Tablet makers check every batch by weighing, measuring and breaking samples. Done by hand, this ties up a technician, and the readings vary from one person to the next. Quality laboratories and in-process control rooms need a benchtop automatic tablet tester. It takes tablets one at a time and reports weight, thickness, diameter and breaking force. It must work through a set of separate samples unattended, and also accept one larger sample poured straight in.

The room is indoors, but the tablets shed dust and fragments. Dust and broken pieces must stay out of the measuring devices and be easy to remove. People will load samples while the machine runs, lean on it, and open it to clean it. Every drive must stop as soon as it is opened.

This is a premium instrument: trustworthy readings and easy service matter more than the lowest price. The maker is a small instrument works with general machining, sheet-metal and assembly shops. It can call on outside suppliers for castings, mouldings, rubber, plastics, gears, finishing, electronics and standard components.

| Need | Target or limit |
|---|---|
| Volume | 60 a year |
| Tablets | round, 3 to 25 mm across, 1 to 15 mm thick, up to 50 g |
| Samples loaded at once | at least 10, 0.7 kg in all |
| Breaking force | up to 400 N, flat faces as in Ph. Eur. 2.9.8 |
| Readability | 1 mg; 0.02 mm in thickness and diameter |
| Rate | one tablet every 30 s or faster |
| Bench space, closed | 750 wide, 700 deep, 750 mm high |
| Mass | 50 kg, a two-person lift |
| Supply | 120 or 230 V by IEC C14 inlet, 150 W |
| Host | RS-232, 9-pin |
| Leaning | 200 N down at the front edge; 100 N on the sample loader or on any handle, open or shut, without tipping |

## Design

**One tablet, three measuring stations**

The measurements pull against each other. Weighing wants stillness, breaking puts 400 N into the structure and throws fragments, and feeding means shaking. I therefore want one stiff plate that carries the track and the crusher, with the balance standing separately on the cabinet's base.

A pick-up arm could carry each tablet from station to station, but it works serially and must grip anything from 3 to 25 mm. A star wheel moves every tablet at once and needs no grip. Its 24 pockets are 28 mm wide on a 135 mm radius, one every 15 degrees. A 12-pocket wheel of the same pitch would have a radius of only 67.5 mm. The drawn-back jaw face would then stand at radius 50, and its 63 mm ram would run through the wheel's spindle. The large wheel stays.

The tablets slide on a 2 mm stainless track, pushed by PTFE scrapers under an 8 mm aluminium wheel. Each scraper has a vee that centres the tablet. The wheel overruns by an amount set by the diameter, 5.9 degrees for a 10 mm tablet, then backs off. The scrapers run 0.3 mm above the track, well under the thinnest tablet. Deck and wheel are faced on both sides, and a shim sets that gap.

A NEMA 23 stepper with a 3:1 belt gives 200 x 3 / 24 = 25 full steps a pocket. A rotor of about 2 kg has roughly 0.5 x 2 x 0.15² = 0.023 kg m². Reaching 50 degrees/s in 0.05 s takes 0.4 N m, against 1.7 N m rated at the wheel. Two 6002 bearings carry the shaft.

**Keeping 400 N away from everything else**

Should the jaw press inward or outward? From the wheel's axis to the front of the cabinet, along the jaw's line, is 170 / sin 57° = 203 mm. Outside the anvil face at radius 154 only about 49 mm remains, and the drive's frame is 105 mm long. So the drive goes under the wheel and presses outward. The anvil then sits on a fixed load cell, whose lead never moves.

The jaw is 20 mm wide and passes between scrapers about 24 mm apart. It travels 35 mm, closing the gap from 36 to 1 mm. A Tr12 x 2 screw with friction near 0.15 needs about 1.2 N mm per newton, so 400 N takes 0.47 N m, or 0.24 N m at the motor through the 2:1 belt. At its full 2.8 A the motor could push about 2,000 N and ruin a 1 kN cell. I set it to 1.2 A, which stalls it near 830 N of screw thrust. Paired angular contact bearings take that thrust.

The jaw works 41 mm above the screw: 400 x 0.041 = 16.4 N m. Bronze bushes 26.5 mm apart on two 10 mm rods take this as about 310 N each, or 2 MPa on a 10 x 16 bush. Their friction adds 0.15 x 4 x 310 = 186 N, so 400 N takes 0.35 of the motor's 0.51 N m at 1.2 A. Three M4 screws hold the anvil base. At 3 kN each and a friction of 0.15 they resist 1,350 N of sliding, more than the stall force.

Jaw and anvil are 420 stainless, hardened and ground. A foam collar and an acetal fence keep fragments away from the cell.

**Weighing and thickness**

Developing a weigh cell for 60 machines a year makes no sense. I buy a 110 g by 0.1 mg balance and stand it on a steel tray on four pillars. A light carrier and stem bring a 26 mm pan flush into the track, with 1 mm clear all round. A sleeve below keeps out draught and dust.

For thickness, a spring-loaded probe comes down through the pocket. Its screw motor is rated at 60 N against about 5 N of weight and spring. The 26 mm stroke ends 1 mm past contact with the empty track, so the gauge can be zeroed there.

**Getting samples to the wheel**

Twelve bottomless chambers turn over a plate with one hole. Each is 44 mm across and 64 mm deep, 97 cm³, which holds 60 g even at a loose 0.65 g/cm³. The rim has 204 teeth and the pinion 17, so one pinion turn is one chamber. This loader runs within reach of fingers. A series resistor limits it to 5.5 N m at stall: 56 N at the chambers' centres and 72 N at their inner edges. Whether a finger at the lid's edge bears that is to be settled before release.

From there a plain chute would be simplest. But it would tip a whole sample onto the wheel at once, where each pocket must take a single tablet. Two level vibrating troughs do it instead. The first sieves out dust through 2 mm holes. The second is a vee that brings the tablets into single file, with a soft flap to hold back doubles. A poured sample joins the second trough from a funnel.

Each feeder stands on four rubber buffers, together 30 N/mm. With 1.2 to 1.4 kg on them it bounces at 23 to 25 Hz, well below the 50 Hz drive. A 0.3 kg counterweight steadies the throw.

**The hood and its price**

The loader sits on the hood so that its drop tube lifts clear of the trough when the hood opens. The cost is a heavy hood that swings out to the left. Torque hinges steady it, and the feet stand out on the arms of two bars, one along the front of the base and one along the rear. A coded magnetic switch sits 407 mm from the hinges and is surely open after about 2 degrees. It cuts the power to every drive.

**Making and assembling sixty**

At this volume I avoid moulds and castings. Structural plates are laser-cut 6061 aluminium, drilled in jigs; blocks are milled and round pieces turned. Tablet-handling sheet is 304 stainless. The hood is acrylic, bent hot and cemented.

Power supply, balance and side panels go onto the base first. The deck is built up on the bench, then laid on four dowels; the pan, wheel cover and gauge head go on after that. Panels, rail bracket, foot bars, left feeder, electronics and hood follow. Until it has its bars the base stands on blocks, and it does so again when the front or rear panel has to come off, since each bar covers its panel's lower screws. The controller and drivers sit in side cases, reached without lifting the deck. A coiled lead follows the hood, and the probe's cable loops to a plug on the deck. For cleaning, the wheel cover and pan lift off, the dust tray pulls out, and the splash plate and the tablet sensor's bracket each come away by one thumb screw.

**Check against the brief**

- Tablets: the pockets take 25 mm, the gauge reads to 17 mm and the balance to 110 g, pan included. Met for those. But a 15 mm tablet has no play under the wheel, 15 mm above the track: missed until the wheel is lifted, as below. Feeding the smallest and largest tablets is to be tested.
- Breaking force: 400 N met. But the jaw face stands from 0.3 to 10.3 mm above the track. A square-edged tablet isn't covered over its lowest 0.3 mm, nor a taller straight edge at its top, as the pharmacopoeia asks. Missed for those. Before release both faces must reach past 15 mm, which lifts the wheel, with the gauge and tablet sensor above it, and lengthens its scrapers; how to get them below the tablet's underside has to be worked out, then tried on such tablets.
- Samples: met. Eleven chambers wait while the twelfth stands open over the outlet; from 0.66 g/cm³ up they hold 0.7 kg in all. Tablets of 25 mm may bridge in the funnel's 34 mm collar or the loader's 36 mm one, which must then be widened; to be tested.
- Readability: 0.1 mg in weight, and 0.005 mm a jaw step in diameter. Met for those two; thickness depends on the probe and is to be tested. So is accuracy, above all with the pan 41 mm off the balance's centre.
- Rate: 35 mm out and back at 12 mm/s takes 6 s, and a last 2 mm at 0.35 mm/s another 6 s, 12 of the 30. Met on paper; the balance's settling time is to be tested.
- Space: 657 wide, 592 deep with the looped lead, 665 mm high, within 750, 700 and 750. Met. Open, it reaches about 940 mm high.
- Mass: I budgeted 38 kg, and my tally of the pieces comes nearer 46, 2 of them in the foot bars. Under 50: met on paper; to be weighed.
- Power: drives 96 W, converters 17 W; at about 85% efficiency, 133 of the 150 W. Met on paper. C14 inlet and RS-232 port: met.
- Front edge: each leg of the 6 x 15 rail takes 100 N x 106 mm, which is 47 MPa, or 94 with the hand at one end; 304 yields at 205. But the right leg is screwed to a strip of front panel only 10 mm wide, beside the balance's opening. A hand at that end brings it up to 21 N m, about where the strip yields, so a 5 mm bracket ties the leg to the right panel. The worse of its two M4 screws in the leg takes 200 N x 92 / 42 = 438 N. Its four in the panel take 200 x 136 / (4 x 24) = 283 N each, and 50 more from the load itself. Friction alone holds about 450 N a screw, and its shear strength some 4 kN. To be tested.
- Tipping: 200 N on the rail, 46 mm ahead of the front feet, asks 9 N m. 100 N asks 64 N m at the top of the shut loader, 0.64 m up, and 78 on the open handle, 0.78 m up. With the feet under the cabinet, 44 kg would resist with only 36 N m to the left when open, and with 56 to the front, where the centre of mass lies an estimated 130 mm behind them. The open loader would bear an estimated 99 N at its worst edge and the handle about 46 N. So the bars carry the feet further out, by 150 mm at the left, 100 at the front and 50 at the rear. Open, the 46 kg, or 451 N, now resist with 451 x 0.233 = 105 N m to the left, 451 x 0.230 = 104 to the front, 105 to the rear and 451 x 0.202 = 91 to the right; shut, an estimated 73 to the right, the least of all. The open loader's worst edge bears about 490 N. Should one left foot take the whole weight, 451 N x 169 mm puts about 50 MPa into its 25 x 25 bar at the first screw hole. The bins stand between the bars and draw out to the left. Met on paper; to be tested on handle and loader.
- Drives stop on opening: to be tested on each machine. Missed for the loader's lid, which needs a switch.
- Dust: that none reaches balance or load cell isn't shown; to be tested on crumbling tablets.
- Cost: not costed.

Squat flat tablets may arrive on edge, by my estimate one in nine. The drop slide has to be reshaped until they land flat; meanwhile the controller rejects any thickness that equals the diameter, and doubles by their weight. The 20 mm flap comes no lower than about 9 mm above the vee, too high to part small tablets, so a second one is to lie in the box, 8 mm longer and 6 mm wide at its tip. The model doesn't have the lid's switch, the reshaped slide, that second flap or the taller jaw and anvil faces yet: it still has the low ones, with the wheel, scrapers, gauge and tablet sensor to suit them.

design.py (build123d, millimetres) builds the pieces and their assembly, and ends with product, the parts list, where each made piece names the folder of its shop programs. Its other words: bodies: what moves as one, the first standing still; joins: how the copies of a body hold; joints: a tree, each at 0 in the pose drawn; after: joints that move first; holds_by: the pair that keeps a setting, or hand, or load; stops: copies that meet at the end of a range; couples: gears, screws, belts and cables; followers: pushed along until they touch; cables: drawn only; order: each copy with the way it comes from, and how far; show: about six seconds of the product at work; comes_out: pulls right out; beside: lies by the product; yearly: how many are made in a year; spec: the ratings, loads, sizes and flows of such a product; drives: what moves each axis; tools: tool points with their payload; unit: two parts of one bought reducer or screw. Part 1 of 5:

FILE: design.py
"""Automatic tablet tester: sample carousel, feeders, star wheel, balance, thickness feeler and crushing jaw."""

import math

from build123d import *


# Cabinet
WIDTH, DEPTH, RIM, PANEL_T = 360, 380, 300, 5
SKIRT = 10  # the panels' lower edge
PLATE_T = 10
BASE_Z, DECK_Z = 12, 288  # undersides
BASE_TOP, DECK_TOP = BASE_Z + PLATE_T, DECK_Z + PLATE_T
EDGE_ROWS = (BASE_Z + PLATE_T / 2, DECK_Z + PLATE_T / 2)
END_SCREWS_X, SIDE_SCREWS_Y = (16, WIDTH / 2, WIDTH - 16), (80, 200, 340)
SIDE_HEADS_Y, SIDE_HEADS_Z = 40, (45, 63, 81)  # a row of screw heads low on the right panel
LEDGE_Y = (92, 320)  # dowels in the side panels, on which the deck lies
FEET_X, FEET_Y, FOOT_PAD = (-135, 300), (-60, 402), (50, 8)  # they stand out on two bars, so that the open hood cannot tip the cabinet
FOOT_BAR, FOOT_ARM_W, FOOT_BAR_SCREWS_X = (25, 25), 40, (34, 120, 210, 262)  # the bar's depth and height
BEZEL_T, BEZEL_X, BEZEL_Z = 1.5, 34, (167, 272)
RAIL_X, RAIL_Z, RAIL_OUT, RAIL_BAR, RAIL_BEND = (141, 355), 159, 103, (6, 15), 15
RAIL_BRACKET = ((-66, 151), (-6, 92), (54, 92), (54, 146), (14, 146), (14, 167), (-66, 167))  # y and z; it ties the right leg to the right panel
RAIL_BRACKET_T, RAIL_STEP = 5, WIDTH - RAIL_X[1] - RAIL_BAR[0] / 2  # the leg stands so far inside the panel's face
RAIL_LEG_SCREWS_Y, RAIL_PANEL_SCREWS_AT = (-56, -14), ((14, 100), (46, 100), (14, 136), (46, 136))
VENT, VENT_PITCH, VENTS = (6, 60), 14, 9
INLET, HOST_PORT, CAROUSEL_PORT = (250, 70), (310, 200), (100, 255)  # x and z on the rear panel
FRONT_EARTH = (330, 35)
REAR_EARTH, SIDE_EARTH, PLATE_EARTH = (310, 60), (335, 70), (290, 300)
EARTH_BAR, EARTH_BAR_SIZE, EARTH_BAR_HOLES, EARTH_WAYS, EARTH_PITCH = (300, 255), (76, 9, 6.5), 64, 6, 8
SUPPLY = (135, 300)
CABLE_SLOT, CABLE_SLOTS, EDGING_T = (16, 58), ((147, 255), (175, 255)), 1.5  # y and z in the right panel
CASE_Y, CASE_Z, CASE_ROOM, CASE_LIPS = ((16, 160), (162, DEPTH)), (164, 296), 60, (16, 24)
CASE_T, CASE_RELIEF = 1.5, 0.5  # each wall stops short of its neighbour's bend
CASE_DEPTH = CASE_ROOM + CASE_T
CASE_POSTS = ((147, 205), (247.5, 283))  # y and z
LOCK_Y, LOCK_Z = (48, 286), 310
BOARD, BOARD_Y, BOARD_Z, BOARD_T, BOARD_INSET, BOARD_LIFT = (112, 110), 22, 175, 1.6, 4, 8
PLUGS = {"supply": (98, 14.5), "driver power": (98, 26), "carousel": (98, 42), "sieve feeder": (98, 57), "feeder": (98, 67), "hood switch": (98, 78),  # on the board
         "driver signals": (98, 94), "load cell": (76, 50), "probe": (76, 66), "wheel home": (87, 41), "tablet": (87, 54), "feeler home": (87, 67),
         "jaw back": (87, 80), "jaw end": (87, 93), "host": (76, 80), "balance": (76, 95), "drop": (65, 100)}
DRIVER_Y, DRIVER_Z, DRIVER_SCREWS = (215, 280, 345), 230, 90

# Feeder bay
BAY_X, BAY_WALL_T, BAY_TOP, SHELF_Z = -64, 8, 400, 313
SHELF_TOP = SHELF_Z + PLATE_T
ANGLE_PLATE = ((-65, 408), (-65, 219), (-7, 166), (33, 166), (33, 323), (-53, 408))

# Balance
BALANCE_X, BALANCE_W, BALANCE_Y, BALANCE_Z = 252, 194, (-100, 219), (150, 218)
NOSE = ((-28, 218), (-100, 166))  # the sloping face: y and z of its upper and lower edge
DISPLAY_W, DISPLAY, CONTROL_BAR = 170, (23, 72), (72, 86)  # measured down the sloping face
WINDOW_W, WINDOW_Z = BALANCE_W + 2, (146, 221)
BALANCE_FEET = ((-65, 26), (65, 26), (0, 205))  # each is screwed to the tray
TRAY, TRAY_WINDOW, TRAY_Y, TRAY_Z, TRAY_T = (188, 206), (136, 140), 117, 140, 4
PILLAR_D, PILLAR_GRID = 20, (164, 182)
RECEPTOR_TOP, CARRIER_T = 224, 4
PAN_D, PAN_GAP, PAN_H, PAN_SEAT, PAN_GRIP = 26, 1, 12, (4, 6.5), (2, 21)  # it lifts off its stem by two holes for tweezers
SLEEVE_D, SLEEVE_H, SLEEVE_WALL, CHIMNEY, CHIMNEY_T = 34, 28, 2, (10, 10), 1.5  # a cup that keeps draught and dust off the balance
STEM_Z, STEM_THREAD, TOMMY = 234, 12, (2, 8)  # the stem screws up and down to set the pan flush, held by a bar in its cross hole

# Star wheel; stations are angles about its axis
WHEEL = (180, 170)
POCKETS, POCKET_R, POCKET_W, WHEEL_R, WHEEL_Z, WHEEL_T = 24, 135, 28, 152, 315, 8
STEP = 360 / POCKETS
FEELER_ANGLE = -48
INLET_ANGLE, SENSOR_ANGLE, PAN_ANGLE, JAW_ANGLE, WASTE_ANGLE = (FEELER_ANGLE + k * STEP for k in (7, 6, 1, -5, -7))
WHEEL_TOP = WHEEL_Z + WHEEL_T
TRACK_T, TRACK_R, SWEEP_GAP = 2, (108, 154), 0.3
SHIM_T = 0.5  # chosen from 0.2 to 0.8 to set the gap under the scrapers
SIGHT_D, SIGHT_WELL = 2.5, (8, 6)  # over an empty pocket the tablet sensor looks through a hole smaller than any tablet to a floor 35 away, beyond its 30
TRACK_TOP = DECK_TOP + TRACK_T
SCRAPER_R, PEG_R, PEG, SCRAPER_SCREW = (120, 135, 153), 123.5, (4, 3), (148.4, 0.9)
INSERT, INSERT_PILOT = (4.5, 6), (4.1, 8)  # the screw draws a steel insert against the wheel, so the PTFE bears no preload
SCRAPER_FRONT, SCRAPER_BACK = (-4, 1.5, -6), (3, 4, 6)  # at those radii; the front is a vee that leads each tablet to the pocket circle
SAMPLE_D = 10  # the tablet under test; its nominal diameter is entered with the product
GUIDE_R, GUIDE_T, JAW_GATE = 118, 10, 25
FENCE_R, FENCE_ANGLES, FENCE_LUG_R, FENCE_LUGS = (154.5, 159.5), (-27, 46), 160, (-22, 10, 42)
COVER_R, COVER_H = 123, 19
COVER_HOLLOW, COVER_SEAT = (112, 22, 16), 10
WHEEL_WINDOWS, WHEEL_WINDOW_D, WHEEL_WINDOW_R = 6, 60, 75  # lighten the wheel under its cover
SPINDLE_D, SPINDLE_Z, SPINDLE_FLANGE, SPINDLE_SCREW_R = 44, (265, 307), (64, 6), 27
WHEEL_BEARING, WHEEL_BEARING_Z = (15, 32, 9), (267, 293)  # 6002
SHAFT_FLAT = (7, 11)  # from the axis, and its length
SHAFT_Z, HUB_Z, HUB_D, HUB_SCREW_R, DRIVE_PIN_Z = 242, 308, 30, 23, 319
WHEEL_TEETH, WHEEL_BELT, WHEEL_MOTOR_Z, MOTOR_PLATE_T = (20, 60), 300, 238, 5
WHEEL_STANDOFF, WHEEL_STANDOFF_GRID, FORK_Y = 45, (76, 44), 52
DISC_R, SLIT_R, SLIT_W, HOME_SLIT_W, DISC_PIN_R = 38, 30, 2, 4, 5  # a slit for each pocket, and a wider one for home
POST = (252, 23)
POST_H, CAP_H = 16, 21
WASTE_D, WASTE_TUBE, WASTE_SLOPE, WASTE_SHIFT, WASTE_FLANGE = 30, (44, 1.5, 180), 45, 9, (76, 100, 2)

# Thickness gauge
GAUGE_REACH, GAUGE_OFFSET, FEELER_STROKE, PROBE_STROKE = 53, 16, 26, 18
ZERO_TRAVEL = 1  # the stroke ends so far past the empty track, on which the gauge is zeroed
COLUMN_D, COLUMN_FLANGE, COLUMN_TOP, COLUMN_SCREW_R = 42, (57, 8), 355, 25
COLUMN_FLAT = 26.5  # from the axis; the hood closes 3 in front of it
GUIDE_BLOCK, BLOCK_SCREW_R = (30, 36), 14
ROD_D, ROD_Z, ARM_Z, ARM = 10, 351.5, 451, (72, 20, 20)
ROD_SPIGOT, ARM_SEAT, ARM_KEYWAY = (6, 10), 16, (14, 3.05, 4)  # a cross pin clocks the rod to its carrier, a dowel the arm to the rod
HOLDER_Z, HOLDER_T, HOLDER_FOOT = 351, 16, 24
FEELER_MOTOR_Z, FEELER_PLATE_T, FEELER_STANDOFF_R, FEELER_NUT_Z, NUT_CARRIER_T = 259, 4, 27, 306.5, 8.5
KEEP_PIN_D, KEEP_PIN_R, KEEP_SLOT = 5, 15, 5.1
HOME_ANGLE, HOME_Z = 70, 314
PLUG = (276, 23)

# Crusher, along the jaw's radius
JAW_R, JAW_STROKE, JAW, JAW_EDGE, JAW_SCREWS_R = GUIDE_R, 35, (63, 20, 10), 2, (59.5, 67)
JAW_Z = TRACK_TOP + SWEEP_GAP  # underside of jaw, anvil and load cell
WIPER, WIPER_PLAY, WIPER_SCREW_Y = (10, 38, 16), 0.1, 14.5  # shuts the drive's slot off from the track
WIPER_R = JAW_R - 1 - WIPER[0]
ANVIL_R, ANVIL_T, ANVIL_Y, ANVIL_TIP, ANVIL_SCREWS_Y = 154, 10, (-14, 10), 4, (-11, -3)
GRINDING_STOCK = 0.15  # on the faces of jaw and anvil
CELL_T, CELL_H, CELL_Y, CELL_SEAT_Y, CELL_SCREWS_Y = 10, 12, (-58, 2), -38, (-53, -43)  # it lies across the line of force, behind the anvil
CELL_R = (ANVIL_R + ANVIL_T, ANVIL_R + ANVIL_T + CELL_T)
WING_T, WING_ROOT, CELL_ROOM = 11, 8, 1.5  # the anvil base's wing carries the cell's fixed end
SEAL_T, SEAL_W, SEAL_GAP = 4, 3.2, JAW_Z - DECK_TOP  # a foam collar round the anvil shuts the cell's room off from the track
ANVIL_BASE_H, PLINTH = CELL_H + 2 * SEAL_GAP, 2.5
ANVIL_BASE_HOLES, ANVIL_BASE_PIN = ((5.5, 13), (16.5, 4), (49, 3.5)), (4.8, 4.5)
CELL_ROOT_Y, CELL_ROOT_GAP = -35, 0.2  # fence and block close in on the cell where it does not move
WASTE_FENCE_R, WASTE_FENCE_LUGS, WASTE_LUG_D = 154.2, (-149, -162), 12
ANVIL_BLOCK_X, ANVIL_BLOCK_Y, ANVIL_BLOCK_H = (52.5, 106), 20, 63
SCREW_Z, ROD_Y, CHEEK_Y = 264, 20, (32, 42)
FRAME_R, FRAME_WALL_R, FRAME_H, END_PLATE_T = (42, 147), 128, 44, 8
SLIDE_R, SLIDE_W, SLIDE_Z, SLIDE_BUSH, TOWER = (50, 92.5), 60, (248, 282), 16, (21, 20)  # it meets the frame before the jaw meets the anvil
JAW_PULLEY_LIFT = 7
LEAD_D, LEAD_NUT, LEAD_NUT_SCREW_R = 12, (16, 20, 29, 4), 11.5  # Tr12 x 2 (DIN 103); the nut's body and flange
JAW_BEARING, JAW_TEETH, JAW_BELT, JAW_MOTOR_SWING, JAW_LEAD = (8, 22, 7), (20, 40), 225, 14, 2
CATCH_X, CATCH_Y, CATCH_Z, CATCH_PILLAR = (-35, ANVIL_BLOCK_X[0] - 0.5), (20, 64), (336, 380), (27, 33)

# Feeders
TROUGH_L, TROUGH_FLOOR, TROUGH_W, SHEET_T, TROUGH_MOUNT = (270, 326), 16, 48, 1.5, 150
TROUGH_SLOPE, TROUGH_RELIEF = 50, 0.5  # the sieve trough's corners close up, so that the smallest tablet stays in
SIEVE_TROUGH, FEED_TROUGH = (-26, 68), (-41, 343)  # their closed ends
SIEVE_X, SIEVE_HOLES, SIEVE_HOLE_D, SIEVE_PITCH = 53, (10, 2), 2, 4  # round holes pass the dust, but no tablet on its edge
VEE_SLOPES, VEE_LIPS, VEE_Z, FRONT_LIP_X = (35, 45), (14, 9), 1.3, (46, 300)  # front and rear wall of the feed trough, whose vee takes one file of tablets
VEE_EXIT, VEE_TONGUE = 13, 11  # the front wall ends sooner and aslant, so that each tablet slips off on its face
CRADLE = (160, 20)
MOUNT_H, VIBRATOR_H, MOUNT_GRID, STUD_PITCH, THROW_ANGLE, THROW = 20, 43, (100, 24), 136, 20, 0.25
VIBRATOR_LUG_Z, VIBRATOR_LUG_T = 8, 12  # on its four soft mounts a feeder bounces at under 30 Hz, well below the 50 that drive it
WEIGHT_X, WEIGHT_W, WEIGHT_T = (-151, -100, -29), (44, 34), 12  # head and fork of a counterweight that keeps the feeder from pitching
WEIGHT_SLOT_X, WEIGHT_SLOT_W = -120, 16  # the fork clears the leaves and lets the sieve's dust fall
WEIGHT_SCREW_X, WEIGHT_SCREW_PITCH, WEIGHT_THREAD = -35, 25, 6  # the vibrator is ordered with these two threads in its base
TROUGH_LIFT = MOUNT_H - VIBRATOR_LUG_Z + VIBRATOR_H
GUARD_X, GUARD_Y, GUARD_BAR_H = 18.5, (76, 282), 58
SPLASH, SPLASH_T = (78, 311), 8
SPLASH_TOE, SHOULDER_H = 16, 26  # splash plate and sensor bracket each come off by one thumb screw
SLIDE_MOUTH_R, SLIDE_TOE, SLIDE_SLOPES, SLIDE_BEND = 155, 2.6, (12, 51), 25  # it runs out just above the track, outside the wheel
DROP_SLIDE, SLIDE_FLARE, SLIDE_CHEEK_H = (63, 31), (41, 10), 52
SLIDE_BLOCK_H, SENSOR_ARM_T = 93, 8
DROP_SPOT, DROP_SENSOR_Z = (274.5, 342), 383  # a tablet passes within 25 of its face and the slide lies 40 away, beyond its 30
FLAP_X, FLAP_Y, FLAP_H, FLAP_T = 248, (-11, 9), 38, 1  # a soft flap holds back tablets that ride on or beside another, and yields before they jam
FLAP_GAP, FLAP_SLOT, FLAP_STRIP = 10, (14, 30), (10, 2)  # it is set to graze one tablet that lies in the vee; smaller tablets take a narrower flap
SWITCH_POST, SWITCH_POST_SIZE, POST_HEAD_H = (36, 298), (24, 187, 12), 17  # a roof that is leant on meets the post
SWITCH, SWITCH_HOLES, SWITCH_GRIP, SWITCH_GAP = (36, 26, 13), (22, 19), 8, 3  # the switch and its coded magnet have like housings
SWITCH_PLATE, SWITCH_PLATE_SIZE = (328.5, 353.5), (32, 40, 8)  # far from the hinges, so that the drives stop before a finger passes under the hood
BRACKET_X, BRACKET_T = 312, 12
BRACKET_FOOT, BRACKET_DOWELS_X = (4.5, 33), (9.5, 28.5)  # the thumb screw stands between the two dowels
DUST_TRAY, DUST_TRAY_X, DUST_TRAY_Y = (70, 128, 11), -41, 20  # stands out of the bay wall to give a grip
DUST_TRAY_EARS, MAGNET = 14, (10, 3)  # the ears stop against the bay wall, and a magnet keeps it there
DECK_CABLE_HOLES = ((22, 312, 11), (342, 282, 8), (343, 112, 8), (30, 68, 8), (SWITCH_PLATE[0], SWITCH_PLATE[1] + SWITCH[2] / 2, 8))

# Hood and funnel
HOOD_T, HOOD_TOP, HOOD_X, HOOD_Y, HOOD_LEFT_Z = 5, 492, (-70, 353.5), (6.5, DEPTH - 6.5), 369
HOOD_CEILING = HOOD_TOP - HOOD_T
HINGE_Y, HINGE_Z, HOOD_OPENS = (70, 280), 368, 55  # the hood's centre of mass passes over the hinges at 35 degrees
HINGE_SIDE, HINGE_LEAF, HINGE_BARREL, HINGE_PIN, HINGE_SPLIT, HINGE_HOLES = 60, 7, 16, 8, 37.2, 36
HINGE_X, HINGE_SPACER_T = HOOD_X[0] - HINGE_BARREL / 2, BAY_X - HOOD_X[0]
HINGE_CHEEK_T, HINGE_CHEEK_W, HINGE_CHEEK_SCREWS_Z = 6, 14, (377, 394)  # two cheeks take the hinges' torque from the bar into the end panels, past the glue
HINGE_CHEEK_BOLTS = (((-27, 362), (17, 318)), ((-53, 415), (-53, 470)))  # x and z on the front and the rear panel
HOOD_EAR = (-37, SHELF_TOP + 2)  # the front panel reaches to here for its cheek
HINGE_BAR_Y = (HOOD_Y[0] + HOOD_T + HINGE_CHEEK_T, HOOD_Y[1] - HOOD_T - HINGE_CHEEK_T)
HINGE_BAR_Z, HINGE_BAR_T, HINGE_BAR_SCREWS_Y = (371, BAY_TOP), 12, (26, 175, 354)  # backs the acrylic
STOP_Y, STOP_FACE, STOP_FOOT = 335, (12, 30), (16, 34)
HANDLE_Y, HANDLE_Z, HANDLE_OUT, HANDLE_D, HANDLE_BEND = (150, 240), 435, 30, 8, 12
FUNNEL, FUNNEL_FOOT_T, NECK, NECK_Z = (322, 343), 8, (40, 1.5, 31), 496
CONE_H, CONE_ANGLE, CONE_T = 138, 27, 0.8
CHUTE_END, CHUTE_SLOPE, CHUTE = (192, 392), 30, (175, 48, 57)
CHUTE_EDGE = ((CHUTE[0], 7), (127, 34), (20, CHUTE[2]), (0, 7))  # the upper edge of its walls
CHUTE_SCREWS = ((42, 42), (120, 23))
DROP_SECTION, DROP_SLOPE, DROP_HEADING, DROP_SCREW_R, DROP_FLANGE_T = (40, 1.5), 54, 250, 33, 2
LANDING_Z, LANDING_L, LANDING_T = 400, 90, 2  # the tube ends in a cover 2 above the sieve trough's rim, so that no tablet bounces out

# Carousel
CAROUSEL = (-100, 128)
CAROUSEL_Z, CAROUSEL_R = 521, 133
CUPS, CUP_R, CUP, DROP_ANGLE = 12, 98, (48, 2, 47.5), 15
FILL_ANGLE = DROP_ANGLE + 360 / CUPS
MODULE, RIM_TEETH, PINION_TEETH, BACKLASH = 1.25, 204, 17, 0.15
GEAR_Z, GEAR_T, CUP_PLATE_T, LID_Z, LID_R = 531.5, 16, 6, 596, 127
CENTRE_D, CENTRE_KEY_R = 20, 7  # dowels clock the pin to the base and the lid to the pin
CAROUSEL_BUSH, BUSH_FLANGE = (23, 16.5), (30, 1.5)
BUSH_RECESS = 1  # leaves half a millimetre under the gear
CUP_Z = GEAR_Z + GEAR_T
PINION_ANGLE = -53 * 360 / RIM_TEETH
INDEX_R = (55, 35)  # steel dowels in the gear give the chamber count and home
CAROUSEL_PILLAR = (-47, 84)  # its screw lies inside the path of the cups
BOX, BOX_SIDE, BOX_H, BOX_WALL, BOX_FLOOR_T = (-123, -20), 70, 93, 5.5, 3
LEVER, LEVER_L, GLAND_X, GLAND_Z = (23, 80), 45, 10, 14
BOX_FRONT_SCREW, BOX_TOP_SCREW, BOX_SIDE_SCREW = (-24, 6), (-12, -20), (-24, 46)
PINION_CAP_X, PINION_CAP_Y, PINION_CAP_H, TONGUE_SCREW_X = (-129, -88), (-55, -3), 24, -112
STAY, STAY_SIZE, STRAP_T, BACKING, BACKING_SIZE = (-1, 464), (22, 24), 3, (49, 434.5), (54, 27, 4)

# Bins
BIN, BIN_T, BINS = (51, 230, 125), 3, ((-108, 10), (-163, 10))  # between the foot bars; they draw out to the left

# Standard faces
WASHER_T, TOOTHED_T = 1, 0.5  # ISO 7093; DIN 6798, drawn flat
DSUB_BODY, DSUB_HOLES = (19.3, 10.9), 25  # D-sub 9, IEC 60807
PITCH = {2: 0.4, 2.5: 0.45, 3: 0.5, 4: 0.7, 5: 0.8, 6: 1, 8: 1.25}
CLEAR = {2: 2.4, 2.5: 2.9, 3: 3.4, 4: 4.5, 5: 5.5, 6: 6.6, 8: 9}
CAP_HEAD, BUTTON_HEAD = {2: 3.8, 2.5: 4.5, 3: 5.5, 4: 7, 5: 8.5}, {3: (5.7, 1.65), 4: (7.6, 2.2), 5: (9.5, 2.75)}
KEY = {"Cap": {2: 1.5, 2.5: 2, 3: 2.5, 4: 3}, "Button": {3: 2, 4: 2.5, 5: 3}, "Countersunk": {2.5: 1.5, 3: 2, 4: 2.5, 5: 3, 6: 4}, "Set": {3: 1.5, 4: 2, 5: 2.5}}
STANDARD = {"Cap": "ISO4762", "Button": "ISO7380", "Countersunk": "ISO10642", "Set": "ISO4026"}
NEMA23_SIDE, NEMA23_HOLES, NEMA23_PILOT, NEMA23_SHAFT = 56.4, 47.14, 38.1, 6.35
NEMA17_SIDE, NEMA17_HOLES, NEMA17_PILOT = 42.3, 31, 22
BELT_PITCH, BELT_W, PULLEY_HUB, PULLEY_L = 3, 9, 7.5, 20.2  # HTD 3M
BELT_MIDDLE = (PULLEY_HUB + PULLEY_L) / 2
GEARBOX_HOLES = ((13.42, 0.75), (-13.42, 0.75), (13.42, -14.75), (-13.42, -14.75))
SUPPLY_HOLES = (117, 77)

LOW, HIGH = (Align.CENTER, Align.CENTER, Align.MIN), (Align.CENTER, Align.CENTER, Align.MAX)
AHEAD = (Align.MIN, Align.CENTER, Align.MIN)
UP, DOWN, LEFT, RIGHT, FRONT, BACK = (0, 0, 1), (0, 0, -1), (-1, 0, 0), (1, 0, 0), (0, -1, 0), (0, 1, 0)


def sin(angle):
    return math.sin(math.radians(angle))


def cos(angle):
    return math.cos(math.radians(angle))


def tan(angle):
    return math.tan(math.radians(angle))


def polar(r, angle, about=(0, 0)):
    return about[0] + r * cos(angle), about[1] + r * sin(angle)


def grid(size, z, about=(0, 0)):
    return [(about[0] + i * size[0] / 2, about[1] + j * size[1] / 2, z) for i in (-1, 1) for j in (-1, 1)]


def ring(r, count, start, z, about=(0, 0)):
    return [(*polar(r, start + k * 360 / count, about), z) for k in range(count)]


def aimed(point, way):
    return Location(Plane(point, z_dir=way))


def facing_front(x, y, z):
    return Location(Plane((x, y, z), x_dir=RIGHT, z_dir=FRONT))


def facing_right(x, y, z):
    return Location(Plane((x, y, z), x_dir=BACK, z_dir=RIGHT))


def turn(angle):
    return Rot(0, 0, angle)


def point(frame, x, y, z):
    return [round(v, 3) for v in (frame * Pos(x, y, z)).position]


def heading(frame, way):
    return [round(v, 6) for v in (frame * Pos(*way)).position - frame.position]


def belt_centres(teeth, length):
    """The distance between two pulleys that a belt of this length gives."""
    r1, r2 = (n * BELT_PITCH / (2 * math.pi) for n in teeth)
    free = length - math.pi * (r1 + r2)
    return (free + math.sqrt(free**2 - 8 * (r2 - r1) ** 2)) / 4


def belt_phases(teeth, length):
    """How far each pulley is turned from the line of centres so that its grooves take the belt's teeth."""
    r1, r2 = (n * BELT_PITCH / (2 * math.pi) for n in teeth)
    lean = math.asin((r1 - r2) / belt_centres(teeth, length))
    run = belt_centres(teeth, length) * math.cos(lean)
    return 90 - math.degrees(lean - BELT_PITCH / 2 / r1), 90 - math.degrees(lean + (BELT_PITCH / 2 - run) % BELT_PITCH / r2)


def overrun(d):
    """How far the wheel turns past each step, and back, for a scraper's vee to leave a tablet of this diameter in the middle of its station."""
    flank = math.atan2(SCRAPER_FRONT[1] - SCRAPER_FRONT[0], SCRAPER_R[1] - SCRAPER_R[0])
    return STEP / 2 + math.degrees((SCRAPER_FRONT[1] - d / 2 / math.cos(flank)) / POCKET_R)


# Where the pieces stand
BASE_AT, DECK_AT = Pos(0, 0, BASE_Z), Pos(0, 0, DECK_Z)
FRONT_PANEL_AT, REAR_PANEL_AT = facing_front(0, PANEL_T, 0), facing_front(0, DEPTH, 0)
LEFT_PANEL_AT, RIGHT_PANEL_AT = facing_right(0, 0, 0), facing_right(WIDTH - PANEL_T, 0, 0)
BEZEL_AT = facing_front(BEZEL_X, 0, BEZEL_Z[0])
FRONT_ANGLE_AT, REAR_ANGLE_AT = facing_front(0, 0, RIM), facing_front(0, DEPTH + PLATE_T, RIM)
BAY_WALL_AT, SHELF_AT = facing_right(BAY_X, 0, SHELF_Z), Pos(BAY_X + BAY_WALL_T, 0, SHELF_Z)
RAIL_AT = Pos(RAIL_X[0], 0, RAIL_Z)
RAIL_BRACKET_AT = facing_right(WIDTH, 0, 0)
CASES_AT = [facing_right(WIDTH, y[0], CASE_Z[0]) for y in CASE_Y]
BOARD_AT = facing_right(WIDTH + BOARD_LIFT, BOARD_Y, BOARD_Z)
INLET_AT, HOST_PORT_AT = (Location(Plane((x, DEPTH, z), x_dir=LEFT, z_dir=BACK)) for x, z in (INLET, HOST_PORT))
SUPPLY_AT, EARTH_BAR_AT = Pos(*SUPPLY, BASE_TOP), Pos(*EARTH_BAR, BASE_TOP + TOOTHED_T)
TRAY_AT, BALANCE_AT = Pos(BALANCE_X, TRAY_Y, TRAY_Z), Pos(BALANCE_X, 0, BALANCE_Z[0])
PILLARS_AT = [Pos(p) for p in grid(PILLAR_GRID, BASE_TOP, (BALANCE_X, TRAY_Y))]
PAN, WASTE, SENSOR = (polar(POCKET_R, angle, WHEEL) for angle in (PAN_ANGLE, WASTE_ANGLE, SENSOR_ANGLE))
NOSE_AT = Pos(0, NOSE[0][0], NOSE[0][1] - BALANCE_Z[0]) * Rot(math.degrees(math.atan2(NOSE[0][1] - NOSE[1][1], NOSE[0][0] - NOSE[1][0])), 0, 0)
CARRIER_AT = Pos(BALANCE_X, PAN[1], RECEPTOR_TOP)
WASTE_TUBE_AT = Pos(WASTE[0] - WASTE_SHIFT, WASTE[1], DECK_Z - 1) * Rot(0, 270 - WASTE_SLOPE, 0)
WASTE_Z = DECK_Z - 1 - (WASTE[0] - WASTE_SHIFT + WASTE_FLANGE[2] / 2) * tan(WASTE_SLOPE)
WASTE_FLANGE_AT = facing_right(-WASTE_FLANGE[2], WASTE[1], WASTE_Z)

AXLE = Pos(*WHEEL, 0)
SPINDLE_AT, HUB_AT = AXLE * Pos(0, 0, SPINDLE_Z[0]), AXLE * Pos(0, 0, HUB_Z)
STAR_AT = AXLE * Pos(0, 0, WHEEL_Z) * turn(FEELER_ANGLE)
FINGERS = [STAR_AT * turn((k + 0.5) * STEP) for k in range(POCKETS)]
FENCE_AT = AXLE * Pos(0, 0, DECK_TOP)
SCRAPER_H = WHEEL_Z - TRACK_TOP - SWEEP_GAP
SCRAPERS_AT = [finger * Pos(SCRAPER_R[0], 0, -SCRAPER_H) for finger in FINGERS]
CRUSHER = AXLE * turn(JAW_ANGLE)
TRACK_AT, GUIDE_AT = AXLE * Pos(0, 0, DECK_TOP), CRUSHER * Pos(0, 0, TRACK_TOP)
WHEEL_CENTRES = belt_centres(WHEEL_TEETH, WHEEL_BELT)
WHEEL_MOTOR_AT = AXLE * Pos(0, WHEEL_CENTRES, WHEEL_MOTOR_Z)
WHEEL_BELT_AT = WHEEL_MOTOR_AT * Pos(0, 0, MOTOR_PLATE_T + 1) * turn(-90)
WHEEL_PULLEYS_AT = [WHEEL_BELT_AT * Pos(x, 0, 0) * turn(phase) for x, phase in zip((0, WHEEL_CENTRES), belt_phases(WHEEL_TEETH, WHEEL_BELT))]
SHAFT_AT = WHEEL_PULLEYS_AT[1] * Pos(0, 0, SHAFT_Z - WHEEL_MOTOR_Z - MOTOR_PLATE_T - 1)
FORK_AT, DISC_AT = AXLE * Pos(0, FORK_Y, WHEEL_MOTOR_Z + MOTOR_PLATE_T), AXLE * Pos(0, 0, SHAFT_Z - 1)
SHIM_AT = AXLE * Pos(0, 0, WHEEL_Z - SHIM_T)

GAUGE = AXLE * turn(FEELER_ANGLE) * Pos(POCKET_R + GAUGE_REACH, GAUGE_OFFSET, 0)
COLUMN = Pos(GAUGE.position)
COLUMN_AT, GUIDE_BLOCK_AT = COLUMN * Pos(0, 0, DECK_TOP), GAUGE * Pos(0, 0, COLUMN_TOP)
FEELER_MOTOR_AT, NUT_CARRIER_AT = (COLUMN * Pos(0, 0, z) * turn(90) for z in (FEELER_MOTOR_Z, FEELER_NUT_Z))
KEEP_PIN_AT = FEELER_MOTOR_AT * Pos(-KEEP_PIN_R, 0, 0)
ROD_AT, ARM_AT = GAUGE * Pos(0, 0, ROD_Z), GAUGE * Pos(0, 0, ARM_Z)
HOLDER_AT = GAUGE * facing_right(-GAUGE_REACH - HOLDER_T / 2, -GAUGE_OFFSET, HOLDER_Z)
PROBE_AT = GAUGE * Pos(-GAUGE_REACH, -GAUGE_OFFSET, HOLDER_Z + HOLDER_FOOT)
FOOT_Z = TRACK_TOP + FEELER_STROKE - ZERO_TRAVEL
FEELER_FOOT_AT = GAUGE * Pos(-GAUGE_REACH, -GAUGE_OFFSET, FOOT_Z)
GUIDE_TOP = COLUMN_TOP + GUIDE_BLOCK[1]

FRAME_AT = CRUSHER * Pos(FRAME_R[0], 0, DECK_Z - FRAME_H)
END_PLATE_AT = CRUSHER * facing_right(FRAME_R[0] - END_PLATE_T, 0, SCREW_Z)
SLIDE_AT = CRUSHER * Pos(SLIDE_R[0], 0, SLIDE_Z[0])
LEAD = CRUSHER * facing_right(0, 0, SCREW_Z)  # z runs along the lead screw
JAW_PLATE_AT = LEAD * Pos(0, 0, FRAME_R[1])
JAW_CENTRES = belt_centres(JAW_TEETH, JAW_BELT)
JAW_MOTOR = polar(JAW_CENTRES, 270 - JAW_MOTOR_SWING)
JAW_MOTOR_AT = JAW_PLATE_AT * Pos(*JAW_MOTOR, 0)
JAW_BELT_AT = JAW_MOTOR_AT * Pos(0, 0, JAW_PULLEY_LIFT) * turn(90 - JAW_MOTOR_SWING)
JAW_PULLEYS_AT = [JAW_BELT_AT * Pos(x, 0, 0) * turn(phase) for x, phase in zip((0, JAW_CENTRES), belt_phases(JAW_TEETH, JAW_BELT))]
JAW_AT, WIPER_AT = CRUSHER * Pos(JAW_R - JAW[0], 0, JAW_Z), CRUSHER * Pos(WIPER_R, 0, DECK_TOP)
ANVIL_AT, CELL_AT = CRUSHER * Pos(ANVIL_R, 0, JAW_Z), CRUSHER * Pos(CELL_R[0], 0, JAW_Z)
ANVIL_BASE_AT, WASTE_FENCE_AT = Pos(ANVIL_BLOCK_X[0], ANVIL_BLOCK_Y, DECK_TOP), CRUSHER * Pos(0, 0, DECK_TOP)
ANVIL_BLOCK_AT, CATCH_AT = ANVIL_BASE_AT * Pos(0, 0, ANVIL_BASE_H), Pos(CATCH_X[0], CATCH_Y[0], CATCH_Z[0])
ALONG_JAW = Plane(ANVIL_BASE_AT.inverse() * WASTE_FENCE_AT)  # the crusher's axes on the underside of the anvil's base and block

TROUGHS_AT = [Pos(*SIEVE_TROUGH, SHELF_TOP + TROUGH_LIFT) * turn(90), Pos(*FEED_TROUGH, DECK_TOP + TROUGH_LIFT)]
VIBRATORS_AT = [at * Pos(TROUGH_MOUNT, 0, -VIBRATOR_H) for at in TROUGHS_AT]
WEIGHTS_AT = [at * Pos(0, 0, VIBRATOR_LUG_Z + VIBRATOR_LUG_T) for at in VIBRATORS_AT]
GUARD_BAR_AT, GUARD_AT = facing_right(GUARD_X - PLATE_T, GUARD_Y[0], DECK_TOP), Pos(GUARD_X, GUARD_Y[0], DECK_TOP + GUARD_BAR_H) * turn(90)
SPLASH_AT = facing_front(*SPLASH, DECK_TOP)
VEE_AT = TROUGHS_AT[1] * Pos(0, 0, VEE_Z)
TROUGH_END_AT = VEE_AT * facing_right(-SHEET_T, 0, 0)
DROP_SLIDE_AT = AXLE * turn(INLET_ANGLE) * Pos(SLIDE_MOUTH_R, 0, DECK_TOP)
SLIDE_CHEEK_AT = DROP_SLIDE_AT * Pos(0, DROP_SLIDE[1] / 2, 0) * turn(math.degrees(math.atan2(*SLIDE_FLARE[::-1]))) * facing_front(0, SHEET_T, 0)
SLIDE_BLOCK_AT = DROP_SLIDE_AT * facing_front(0, -DROP_SLIDE[1] / 2, 0)
SENSOR_ARM_AT = DROP_SLIDE_AT * Pos(0, 0, SLIDE_BLOCK_H)
FLAP_AT = facing_right(FLAP_X - FLAP_T, FEED_TROUGH[1], VEE_AT.position.Z + SHEET_T / cos(sum(VEE_SLOPES) / 2) + FLAP_GAP)
FLAP_STRIP_AT = facing_right(FLAP_X - FLAP_T - FLAP_STRIP[1], FEED_TROUGH[1], DECK_TOP + SLIDE_BLOCK_H + SENSOR_ARM_T / 2)
SWITCH_POST_AT = facing_front(*SWITCH_POST, DECK_TOP)
SWITCH_PLATE_AT, SWITCH_Z = facing_front(*SWITCH_PLATE, DECK_TOP), DECK_TOP + SWITCH_PLATE_SIZE[1]
SWITCH_AT = Location(Plane((*SWITCH_PLATE, SWITCH_Z), x_dir=RIGHT, z_dir=BACK))
SWITCH_MAGNET_AT = facing_front(SWITCH_PLATE[0], HOOD_Y[1] - HOOD_T, SWITCH_Z + SWITCH_GAP)
BRACKET_AT = facing_front(BRACKET_X, SENSOR[1] + BRACKET_T / 2, DECK_TOP)
DUST_TRAY_AT = Pos(DUST_TRAY_X, DUST_TRAY_Y, SHELF_TOP) * turn(90)
MAGNET_AT = Pos(DUST_TRAY_X + 12, DUST_TRAY_Y + DUST_TRAY[1] / 2, SHELF_TOP - MAGNET[1])

HOOD_AT = Pos(0, HOOD_Y[0], HOOD_TOP)
HOOD_ENDS_AT = [facing_front(0, y, DECK_TOP) for y in (HOOD_Y[0] + HOOD_T, HOOD_Y[1])]
HINGES_AT = [Location(Plane((HOOD_X[0], y, HINGE_Z), x_dir=UP, z_dir=LEFT)) for y in HINGE_Y]
HINGE_SPACERS_AT = [at * Pos(0, 0, -HINGE_SPACER_T) for at in HINGES_AT]
HINGE_BAR_AT, STOP_AT = facing_right(HOOD_X[0] + HOOD_T, 0, HINGE_BAR_Z[0]), facing_front(BAY_X, STOP_Y, HINGE_Z)
HINGE_CHEEKS_AT = [facing_front(0, y, DECK_TOP) for y in (HINGE_BAR_Y[0], HINGE_BAR_Y[1] + HINGE_CHEEK_T)]
HANDLE_AT = Pos(HOOD_X[1], HANDLE_Y[1], HANDLE_Z) * turn(90) * Pos(HANDLE_Y[0] - HANDLE_Y[1], 0, 0)
FUNNEL_AT = Pos(*FUNNEL, HOOD_TOP)
CHUTE_AT = Pos(CHUTE_END[0], HOOD_Y[1] - HOOD_T - CHUTE[1] / 2, CHUTE_END[1]) * Rot(0, -CHUTE_SLOPE, 0)
DROP, FILL = polar(CUP_R, DROP_ANGLE, CAROUSEL), polar(CUP_R, FILL_ANGLE, CAROUSEL)
DROP_COLLAR_AT, DROP_FLANGE_AT = Pos(*DROP, HOOD_TOP), Pos(*DROP, HOOD_CEILING - DROP_FLANGE_T)
DROP_TUBE_AT = DROP_FLANGE_AT * turn(DROP_HEADING) * Rot(0, 90 + DROP_SLOPE, 0)
DROP_TUBE = (*DROP_SECTION, (DROP_FLANGE_AT.position.Z - LANDING_Z - LANDING_T) / sin(DROP_SLOPE))
LANDING_AT = Pos(SIEVE_TROUGH[0], SIEVE_TROUGH[1] - 2, LANDING_Z)

TURRET = Pos(*CAROUSEL, 0)
CAROUSEL_BASE_AT, CENTRE_PIN_AT = TURRET * Pos(0, 0, CAROUSEL_Z), TURRET * Pos(0, 0, CAROUSEL_Z + PLATE_T)
GEAR_AT, CUP_PLATE_AT, LID_AT = (TURRET * Pos(0, 0, z) for z in (GEAR_Z, CUP_Z, LID_Z))
PINION = polar(MODULE * (RIM_TEETH + PINION_TEETH) / 2, PINION_ANGLE, CAROUSEL)
PINION_AT = Pos(*PINION, CAROUSEL_Z + 2) * turn(PINION_ANGLE)
GEAR_MOTOR_AT = Pos(*PINION, CAROUSEL_Z - BOX_WALL) * turn(-90)
BOX_AT = Pos(*BOX, CAROUSEL_Z - BOX_H)
BOX_FLOOR_AT = BOX_AT * Pos(0, 0, -BOX_FLOOR_T)
LEVER_AT = BOX_AT * facing_front(LEVER[0], -BOX_SIDE / 2, LEVER[1])
PINION_CAP_AT = Pos(*PINION, CAROUSEL_Z + PLATE_T)
STAY_T = HOOD_X[0] - STRAP_T - BOX[0] - BOX_SIDE / 2
STAY_AT, STRAP_AT = facing_right(BOX[0] + BOX_SIDE / 2, *STAY), facing_right(HOOD_X[0] - STRAP_T, *STAY)
BACKING_AT = facing_right(HOOD_X[0] + HOOD_T, *BACKING)


class Fixings:
    """Like fixings in one joint: where each bears, the way that it points out, and the grip that it passes before its thread bites."""

    sets = []

    def __init__(self, name, d, length, grip, out, points, frame=Location()):
        self.name, self.d, self.length, self.grip, self.out = name, d, length, grip, heading(frame, out)
        self.places = [frame * aimed(p, out) for p in points]
        first = sum(len(other.places) for other in Fixings.sets if other.name == name) + 1
        self.names = [f"{name}-{first + k}" for k in range(len(points))]
        Fixings.sets.append(self)


def screws(kind, d, length, grip, out, points, frame=Location()):
    return Fixings(f"{kind} screw M{d}x{length}", d, length, grip, out, points, frame)


def washers(fixings):
    """A wide washer under each of these, to spread its load on the acrylic."""
    return Fixings(f"Washer M{fixings.d}", fixings.d, 4, 0, fixings.out, [point(place, 0, 0, -WASHER_T) for place in fixings.places])


def dowels(name, d, length, depth, out, points, frame=Location()):
    """Dowels that are pressed so deep into the faces at these points."""
    return Fixings(name, d, length, depth, out, [Vector(*p) - Vector(*out) * depth for p in points], frame)


# Every screw and nut on a part that turns or shakes is set with thread locker, which is not drawn
# Cabinet
FEET = Fixings("Levelling foot", 8, 16, 0, DOWN, [(x, y, BASE_Z) for x in FEET_X for y in FEET_Y])
FOOT_BAR_SCREWS = [screws("Button", 5, 40, FOOT_BAR[0] + PANEL_T, out, [(x, y, EDGE_ROWS[0]) for x in FOOT_BAR_SCREWS_X])
                   for out, y in ((FRONT, -FOOT_BAR[0]), (BACK, DEPTH + FOOT_BAR[0]))]
END_PLACES = [(x, z) for z in EDGE_ROWS for x in END_SCREWS_X if (x, z) != (END_SCREWS_X[0], EDGE_ROWS[1])]
FRONT_SCREWS, REAR_SCREWS = (screws("Countersunk", 4, 16, PANEL_T, out, [(x, y, z) for x, z in END_PLACES]) for out, y in ((FRONT, 0), (BACK, DEPTH)))
SIDE_FACES = ((LEFT, 0), (RIGHT, WIDTH))
LEFT_SCREWS, RIGHT_SCREWS = ([screws("Countersunk", 4, 16, PANEL_T, out, [(x, y, z) for y in SIDE_SCREWS_Y]) for z in EDGE_ROWS] for out, x in SIDE_FACES)
LEDGES = [dowels("Dowel", 4, 16, PANEL_T, out, [(x, y, DECK_Z - 2) for y in LEDGE_Y]) for out, x in ((RIGHT, PANEL_T), (LEFT, WIDTH - PANEL_T))]
SIDE_HEADS = screws("Button", 4, 6, 0, RIGHT, [(WIDTH, SIDE_HEADS_Y, z) for z in SIDE_HEADS_Z])
ANGLE_FACES = ((FRONT, -PLATE_T), (BACK, DEPTH + PLATE_T))
ANGLE_DECK_SCREWS = [screws("Countersunk", 5, 25, PLATE_T + PANEL_T, out, [(18, y, EDGE_ROWS[1])]) for out, y in ANGLE_FACES]
ANGLE_PANEL_SCREWS = [screws("Countersunk", 5, 16, PLATE_T, out, [(12, y, 178)]) for out, y in ANGLE_FACES]
ANGLE_SHELF_SCREWS = [screws("Countersunk", 5, 20, PLATE_T, out, [(-36, y, SHELF_Z + PLATE_T / 2)]) for out, y in ANGLE_FACES]
ANGLE_WALL_SCREWS = [screws("Countersunk", 3, 16, PLATE_T, out, [(BAY_X + BAY_WALL_T / 2, y, z) for z in (359, 389)]) for out, y in ANGLE_FACES]
SHELF_SCREWS = screws("Button", 4, 16, BAY_WALL_T, LEFT, [(BAY_X, y, SHELF_Z + PLATE_T / 2) for y in SIDE_SCREWS_Y])
BEZEL_SCREWS = screws("Button", 3, 6, BEZEL_T, FRONT, [(55 + k * 138, -BEZEL_T, 264) for k in range(3)])
RAIL_SCREWS = screws("Countersunk", 3, 12, PANEL_T, BACK, [(x, PANEL_T, RAIL_Z + dz) for x in RAIL_X for dz in (-4, 4)])
RAIL_LEG_SCREWS = screws("Button", 4, 12, RAIL_BRACKET_T + RAIL_STEP, RIGHT, [(WIDTH + RAIL_BRACKET_T, y, RAIL_Z) for y in RAIL_LEG_SCREWS_Y])
RAIL_PANEL_SCREWS = screws("Button", 4, 10, RAIL_BRACKET_T, RIGHT, [(WIDTH + RAIL_BRACKET_T, *p) for p in RAIL_PANEL_SCREWS_AT])
EARTH_FACES = [((FRONT_EARTH[0], PANEL_T, FRONT_EARTH[1]), BACK), ((REAR_EARTH[0], DEPTH - PANEL_T, REAR_EARTH[1]), FRONT),
               ((PANEL_T, *SIDE_EARTH), RIGHT), ((WIDTH - PANEL_T, *SIDE_EARTH), LEFT), ((*PLATE_EARTH, BASE_TOP), UP), ((*PLATE_EARTH, DECK_Z), DOWN)]
EARTH_WASHERS = [Fixings("Toothed washer", 4, 12, 0, way, [p]) for p, way in EARTH_FACES]  # each bites through the anodising
EARTH_TAGS = [Fixings("Earth tag", 4, 12, 0, UP, [(0, 0, TOOTHED_T)], washer.places[0]) for washer in EARTH_WASHERS]
EARTH_SCREWS = [screws("Countersunk", 4, 16, PANEL_T, DOWN, [(0, 0, -PANEL_T)], washer.places[0]) for washer in EARTH_WASHERS[:4]]
EARTH_SCREWS += [screws("Button", 4, 10, 1 + TOOTHED_T, UP, [(0, 0, 1)], tags.places[0]) for tags in EARTH_TAGS[4:]]
EARTH_NUTS = [Fixings("Lock nut M4", 4, 12, 0, UP, [(0, 0, 1)], tags.places[0]) for tags in EARTH_TAGS[:4]]
EARTH_BAR_WASHERS = Fixings("Toothed washer", 4, 4, 0, UP, [(k * EARTH_BAR_HOLES / 2, 0, -TOOTHED_T) for k in (-1, 1)], EARTH_BAR_AT)
EARTH_BAR_SCREWS = screws("Button", 4, 16, EARTH_BAR_SIZE[2] + TOOTHED_T, UP, [(k * EARTH_BAR_HOLES / 2, 0, EARTH_BAR_SIZE[2]) for k in (-1, 1)], EARTH_BAR_AT)
INLET_SCREWS = screws("Countersunk", 3, 8, 3, UP, [(-20, 0, 3), (20, 0, 3)], INLET_AT)
JACK_POSTS = Fixings("Jack post", 3, 6, 1, UP, [(k * DSUB_HOLES / 2, 0, 1) for k in (-1, 1)], HOST_PORT_AT)
SOCKETS = [Fixings("Round socket", 12, 12, 0, out, [p]) for out, p in ((UP, (*PLUG, DECK_TOP)), (BACK, (CAROUSEL_PORT[0], DEPTH, CAROUSEL_PORT[1])))]
SUPPLY_SCREWS = screws("Countersunk", 3, 12, PLATE_T, DOWN, grid(SUPPLY_HOLES, BASE_Z, SUPPLY))
CASE_SCREWS = [screws("Button", 4, 8, CASE_T, RIGHT, [(WIDTH + CASE_T, y, CASE_Z[0] - CASE_LIPS[0] + 6) for y in (y0 + 24, y1 - 24)]) for y0, y1 in CASE_Y]
CASE_STANDOFFS = [Fixings("Case standoff", 4, 8, 0, RIGHT, [(WIDTH, *p)]) for p in CASE_POSTS]
CASE_FACE_SCREWS = [screws("Button", 4, 8, CASE_T, RIGHT, [(WIDTH + CASE_DEPTH, *p)]) for p in CASE_POSTS]
LOCK_NUTS = [Fixings("Clinch nut", 4, 4, 0, LEFT, [(WIDTH, y, LOCK_Z)]) for y in LOCK_Y]
LOCK_SCREWS = Fixings("Hood thumb screw", 4, 12, 0, RIGHT, [(WIDTH + CASE_T, y, LOCK_Z) for y in LOCK_Y])
BOARD_HOLES = [p[:2] for p in grid((BOARD[0] - 2 * BOARD_INSET, BOARD[1] - 2 * BOARD_INSET), 0, (BOARD[0] / 2, BOARD[1] / 2))]

BOARD_STANDOFFS = Fixings("Board standoff", 3, 6, 0, UP, [(*p, -BOARD_LIFT) for p in BOARD_HOLES], BOARD_AT)
BOARD_SCREWS = screws("Button", 3, 6, BOARD_T, UP, [(*p, BOARD_T) for p in BOARD_HOLES], BOARD_AT)
DRIVER_FIXINGS = screws("Button", 3, 6, 2, RIGHT, [(WIDTH + 2, y, DRIVER_Z + k * DRIVER_SCREWS / 2) for y in DRIVER_Y for k in (-1, 1)])
WASTE_SCREWS = screws("Button", 4, 8, WASTE_FLANGE[2], DOWN, grid((WASTE_FLANGE[0] - 14, WASTE_FLANGE[1] - 14), 0), WASTE_FLANGE_AT)

# Balance
PILLAR_SCREWS = screws("Countersunk", 5, 20, PLATE_T, DOWN, grid(PILLAR_GRID, BASE_Z, (BALANCE_X, TRAY_Y)))
TRAY_SCREWS = screws("Button", 5, 12, TRAY_T, UP, grid(PILLAR_GRID, TRAY_T), TRAY_AT)
BALANCE_SCREWS = screws("Button", 5, 12, TRAY_T, DOWN, [(BALANCE_X + x, y, TRAY_Z) for x, y in BALANCE_FEET])
CARRIER_SCREW = screws("Button", 4, 8, CARRIER_T, UP, [(0, 0, CARRIER_T)], CARRIER_AT)
STEM_NUT = Fixings("Nut M4", 4, 8, 0, DOWN, [(*PAN, RECEPTOR_TOP + CARRIER_T + 3.2)])

# Star wheel
SPINDLE_SCREWS = screws("Button", 4, 16, PLATE_T, UP, ring(SPINDLE_SCREW_R, 4, 45, DECK_TOP), AXLE)
STAR_SCREWS = screws("Countersunk", 4, 14, WHEEL_T + SHIM_T, UP, ring(HUB_SCREW_R, 3, 90, WHEEL_TOP), AXLE)
SCRAPER_SCREWS = screws("Countersunk", 2.5, 14, WHEEL_T, UP, [(finger * Pos(*SCRAPER_SCREW, WHEEL_T)).position for finger in FINGERS])
SCRAPER_INSERTS = Fixings("Scraper insert", *INSERT, 0, UP, [(finger * Pos(*SCRAPER_SCREW, 0)).position for finger in FINGERS])
DRIVE_PIN = Fixings("Drive pin", 4, 28, -2, RIGHT, [(14, 0, DRIVE_PIN_Z)], AXLE)
GUIDE_SCREWS = screws("Button", 4, 20, GUIDE_T + TRACK_T, UP, ring((TRACK_R[0] + GUIDE_R) / 2, 4, 45, GUIDE_T), GUIDE_AT)
FENCE_SCREWS = screws("Button", 4, 16, GUIDE_T, UP, [(*polar(FENCE_LUG_R, angle), GUIDE_T) for angle in FENCE_LUGS], FENCE_AT)
TRACK_POST = Fixings("Track post", 5, 10, TRACK_T, UP, [(*POST, TRACK_TOP)])
WHEEL_STANDOFFS = Fixings("Wheel motor standoff", 4, 8, 0, DOWN, grid(WHEEL_STANDOFF_GRID, DECK_Z - WHEEL_MOTOR_Z), WHEEL_MOTOR_AT)
WHEEL_PLATE_SCREWS = screws("Cap", 4, 12, MOTOR_PLATE_T, DOWN, grid(WHEEL_STANDOFF_GRID, 0), WHEEL_MOTOR_AT)
WHEEL_MOTOR_SCREWS, JAW_MOTOR_SCREWS = (screws("Cap", 4, 10, 5, DOWN, grid((NEMA23_HOLES,) * 2, -5), at) for at in (WHEEL_MOTOR_AT, JAW_MOTOR_AT))
PULLEY_SCREWS = [screws("Set", 3, length, 0, RIGHT, [(r + length, 0, PULLEY_HUB / 2)], at)  # each bears on its shaft's flat
                 for at, r, length in zip(WHEEL_PULLEYS_AT + JAW_PULLEYS_AT, (NEMA23_SHAFT / 2 - 0.5, SHAFT_FLAT[0], NEMA23_SHAFT / 2 - 0.5, NEMA23_SHAFT / 2 - 0.5), (4, 6, 4, 6))]
DISC_SCREW = screws("Button", 5, 12, 1, DOWN, [(0, 0, SHAFT_Z - 1)], AXLE)
DISC_PIN = dowels("Disc pin", 2, 6, 5, DOWN, [(-DISC_PIN_R, 0, 0)], SHAFT_AT)
FORK_SCREWS = screws("Button", 3, 8, 3, UP, [(-9, 4, 3), (9, 4, 3)], FORK_AT)

# Thickness gauge
COLUMN_SCREWS = screws("Cap", 3, 16, COLUMN_FLANGE[1], UP, ring(COLUMN_SCREW_R, 4, HOME_ANGLE + 45, COLUMN_FLANGE[1]), COLUMN_AT)
BLOCK_SCREWS = screws("Countersunk", 3, 45, GUIDE_BLOCK[1], UP, ring(BLOCK_SCREW_R, 2, 45, GUIDE_BLOCK[1]), GUIDE_BLOCK_AT)
FEELER_STANDOFFS = Fixings("Feeler motor standoff", 3, 6, 0, DOWN, ring(FEELER_STANDOFF_R, 4, 0, DECK_Z), COLUMN)
FEELER_PLATE_SCREWS = screws("Cap", 3, 10, FEELER_PLATE_T, DOWN, ring(FEELER_STANDOFF_R, 4, 0, 0), FEELER_MOTOR_AT)
FEELER_MOTOR_SCREWS = screws("Countersunk", 3, 8, FEELER_PLATE_T, UP, grid((NEMA17_HOLES,) * 2, FEELER_PLATE_T), FEELER_MOTOR_AT)
FEELER_NUT_SCREWS = screws("Cap", 2.5, 12, NUT_CARRIER_T, UP, ring(8.5, 2, 90, NUT_CARRIER_T), NUT_CARRIER_AT)
ROD_PIN = Fixings("Rod pin", 2.5, 12, 0, LEFT, [(-6, 0, -ROD_SPIGOT[1] / 2)], ROD_AT)
ARM_KEY = dowels("Arm key", 3, 16, ROD_D - 0.5, LEFT, [(-ROD_D / 2, 0, ARM_KEYWAY[2] / 2)], ARM_AT)
ARM_SCREW = screws("Countersunk", 5, 10, ARM[2] - ARM_SEAT, UP, [(0, 0, ARM[2])], ARM_AT)
HOLDER_SCREWS = screws("Countersunk", 3, 30, ARM[2], UP, [(-GAUGE_REACH - 4, 2, ARM[2]), (-GAUGE_REACH + 4, 2, ARM[2])], ARM_AT)
PROBE_SCREW = screws("Set", 4, 5, -1, FRONT, [(0, -9, -HOLDER_FOOT / 2)], PROBE_AT)
FEELER_SENSOR = Fixings("Inductive sensor", 8, 30, 27, RIGHT, [(48, 0, HOME_Z)], COLUMN * turn(HOME_ANGLE))

# Crusher
CHEEK = sum(CHEEK_Y) / 2
FRAME_SCREWS = screws("Countersunk", 5, 20, PLATE_T, UP, grid((76, 2 * CHEEK), DECK_TOP, (100, 0)), CRUSHER)
FRAME_DOWELS = dowels("Dowel", 4, 16, 8, UP, [(100, -CHEEK, DECK_Z), (100, CHEEK, DECK_Z)], CRUSHER)
END_PLATE_SCREWS = screws("Cap", 4, 16, END_PLATE_T, DOWN, grid((2 * CHEEK, 20), 0), END_PLATE_AT)
ROD_SCREWS = screws("Set", 5, 12, -3, DOWN, [(138, side * ROD_Y, SCREW_Z - ROD_D / 2 - 12) for side in (-1, 1)], CRUSHER)
JAW_NUT_SCREWS = screws("Cap", 3, 10, LEAD_NUT[3], DOWN, ring(LEAD_NUT_SCREW_R, 2, 90, SLIDE_R[0] - LEAD_NUT[3]), LEAD)
JAW_PLATE_SCREWS = screws("Cap", 4, 12, MOTOR_PLATE_T, UP, grid((56, 26), MOTOR_PLATE_T), JAW_PLATE_AT)
BEARING_NUT = Fixings("Nut M8", 8, 28, 0, UP, [(0, 0, FRAME_R[1])], LEAD)
JAW_SCREWS = screws("Countersunk", 3, 20, JAW[2], UP, [(r, 0, JAW_Z + JAW[2]) for r in JAW_SCREWS_R], CRUSHER)
WIPER_SCREWS = screws("Countersunk", 3, 25, WIPER[2], UP, [(WIPER[0] / 2, side * WIPER_SCREW_Y, WIPER[2]) for side in (-1, 1)], WIPER_AT)
LIMIT_SENSORS = Fixings("Inductive sensor", 8, 30, 19, BACK, [(r, SLIDE_W / 2 + 31, SCREW_Z) for r in (SLIDE_R[0] + 1, SLIDE_R[1] + JAW_STROKE - 7)], CRUSHER)
ANVIL_SCREWS = screws("Countersunk", 3, 14, CELL_T, RIGHT, [(CELL_T, y, CELL_H / 2) for y in ANVIL_SCREWS_Y], CELL_AT)
CELL_SCREWS = screws("Countersunk", 4, 20, WING_T, RIGHT, [(CELL_T + WING_T, y, CELL_H / 2) for y in CELL_SCREWS_Y], CELL_AT)
ANVIL_BASE_SCREWS = screws("Countersunk", 4, 25, ANVIL_BASE_H, UP, [(*p, ANVIL_BASE_H) for p in ANVIL_BASE_HOLES], ANVIL_BASE_AT)
ANVIL_DOWEL = dowels("Dowel", 4, 16, 10, UP, [(*ANVIL_BASE_PIN, 0)], ANVIL_BLOCK_AT)
ANVIL_BLOCK_SCREWS = screws("Countersunk", 3, 25, ANVIL_BASE_H, DOWN, [(ANVIL_R + 4, y, 0) for y in (-24, -41)], WASTE_FENCE_AT)
WASTE_FENCE_SCREWS = screws("Button", 4, 25, ANVIL_BASE_H, UP, [(*polar(FENCE_LUG_R, angle), ANVIL_BASE_H) for angle in WASTE_FENCE_LUGS], FENCE_AT)
CATCH_SCREW = screws("Countersunk", 5, 60, CATCH_Z[0] - DECK_Z, DOWN, [(*CATCH_PILLAR, DECK_Z)])

# Feeders
MOUNTS = [Fixings("Feeder mount", 4, 6, 0, DOWN, grid(MOUNT_GRID, VIBRATOR_LUG_Z), at) for at in VIBRATORS_AT]
MOUNT_SCREWS = [screws("Countersunk", 4, 14, PLATE_T, DOWN, grid(MOUNT_GRID, VIBRATOR_LUG_Z - MOUNT_H - PLATE_T), at) for at in VIBRATORS_AT]
WEIGHT_SCREWS = [screws("Cap", 3, 16, WEIGHT_T, UP, [(WEIGHT_SCREW_X, k * WEIGHT_SCREW_PITCH / 2, WEIGHT_T) for k in (-1, 1)], at) for at in WEIGHTS_AT]
STUDS = [Fixings("Trough stud", 3, 15, 0, DOWN, [(TROUGH_MOUNT + k * STUD_PITCH / 2, 0, SHEET_T) for k in (-1, 1)], at) for at in TROUGHS_AT]
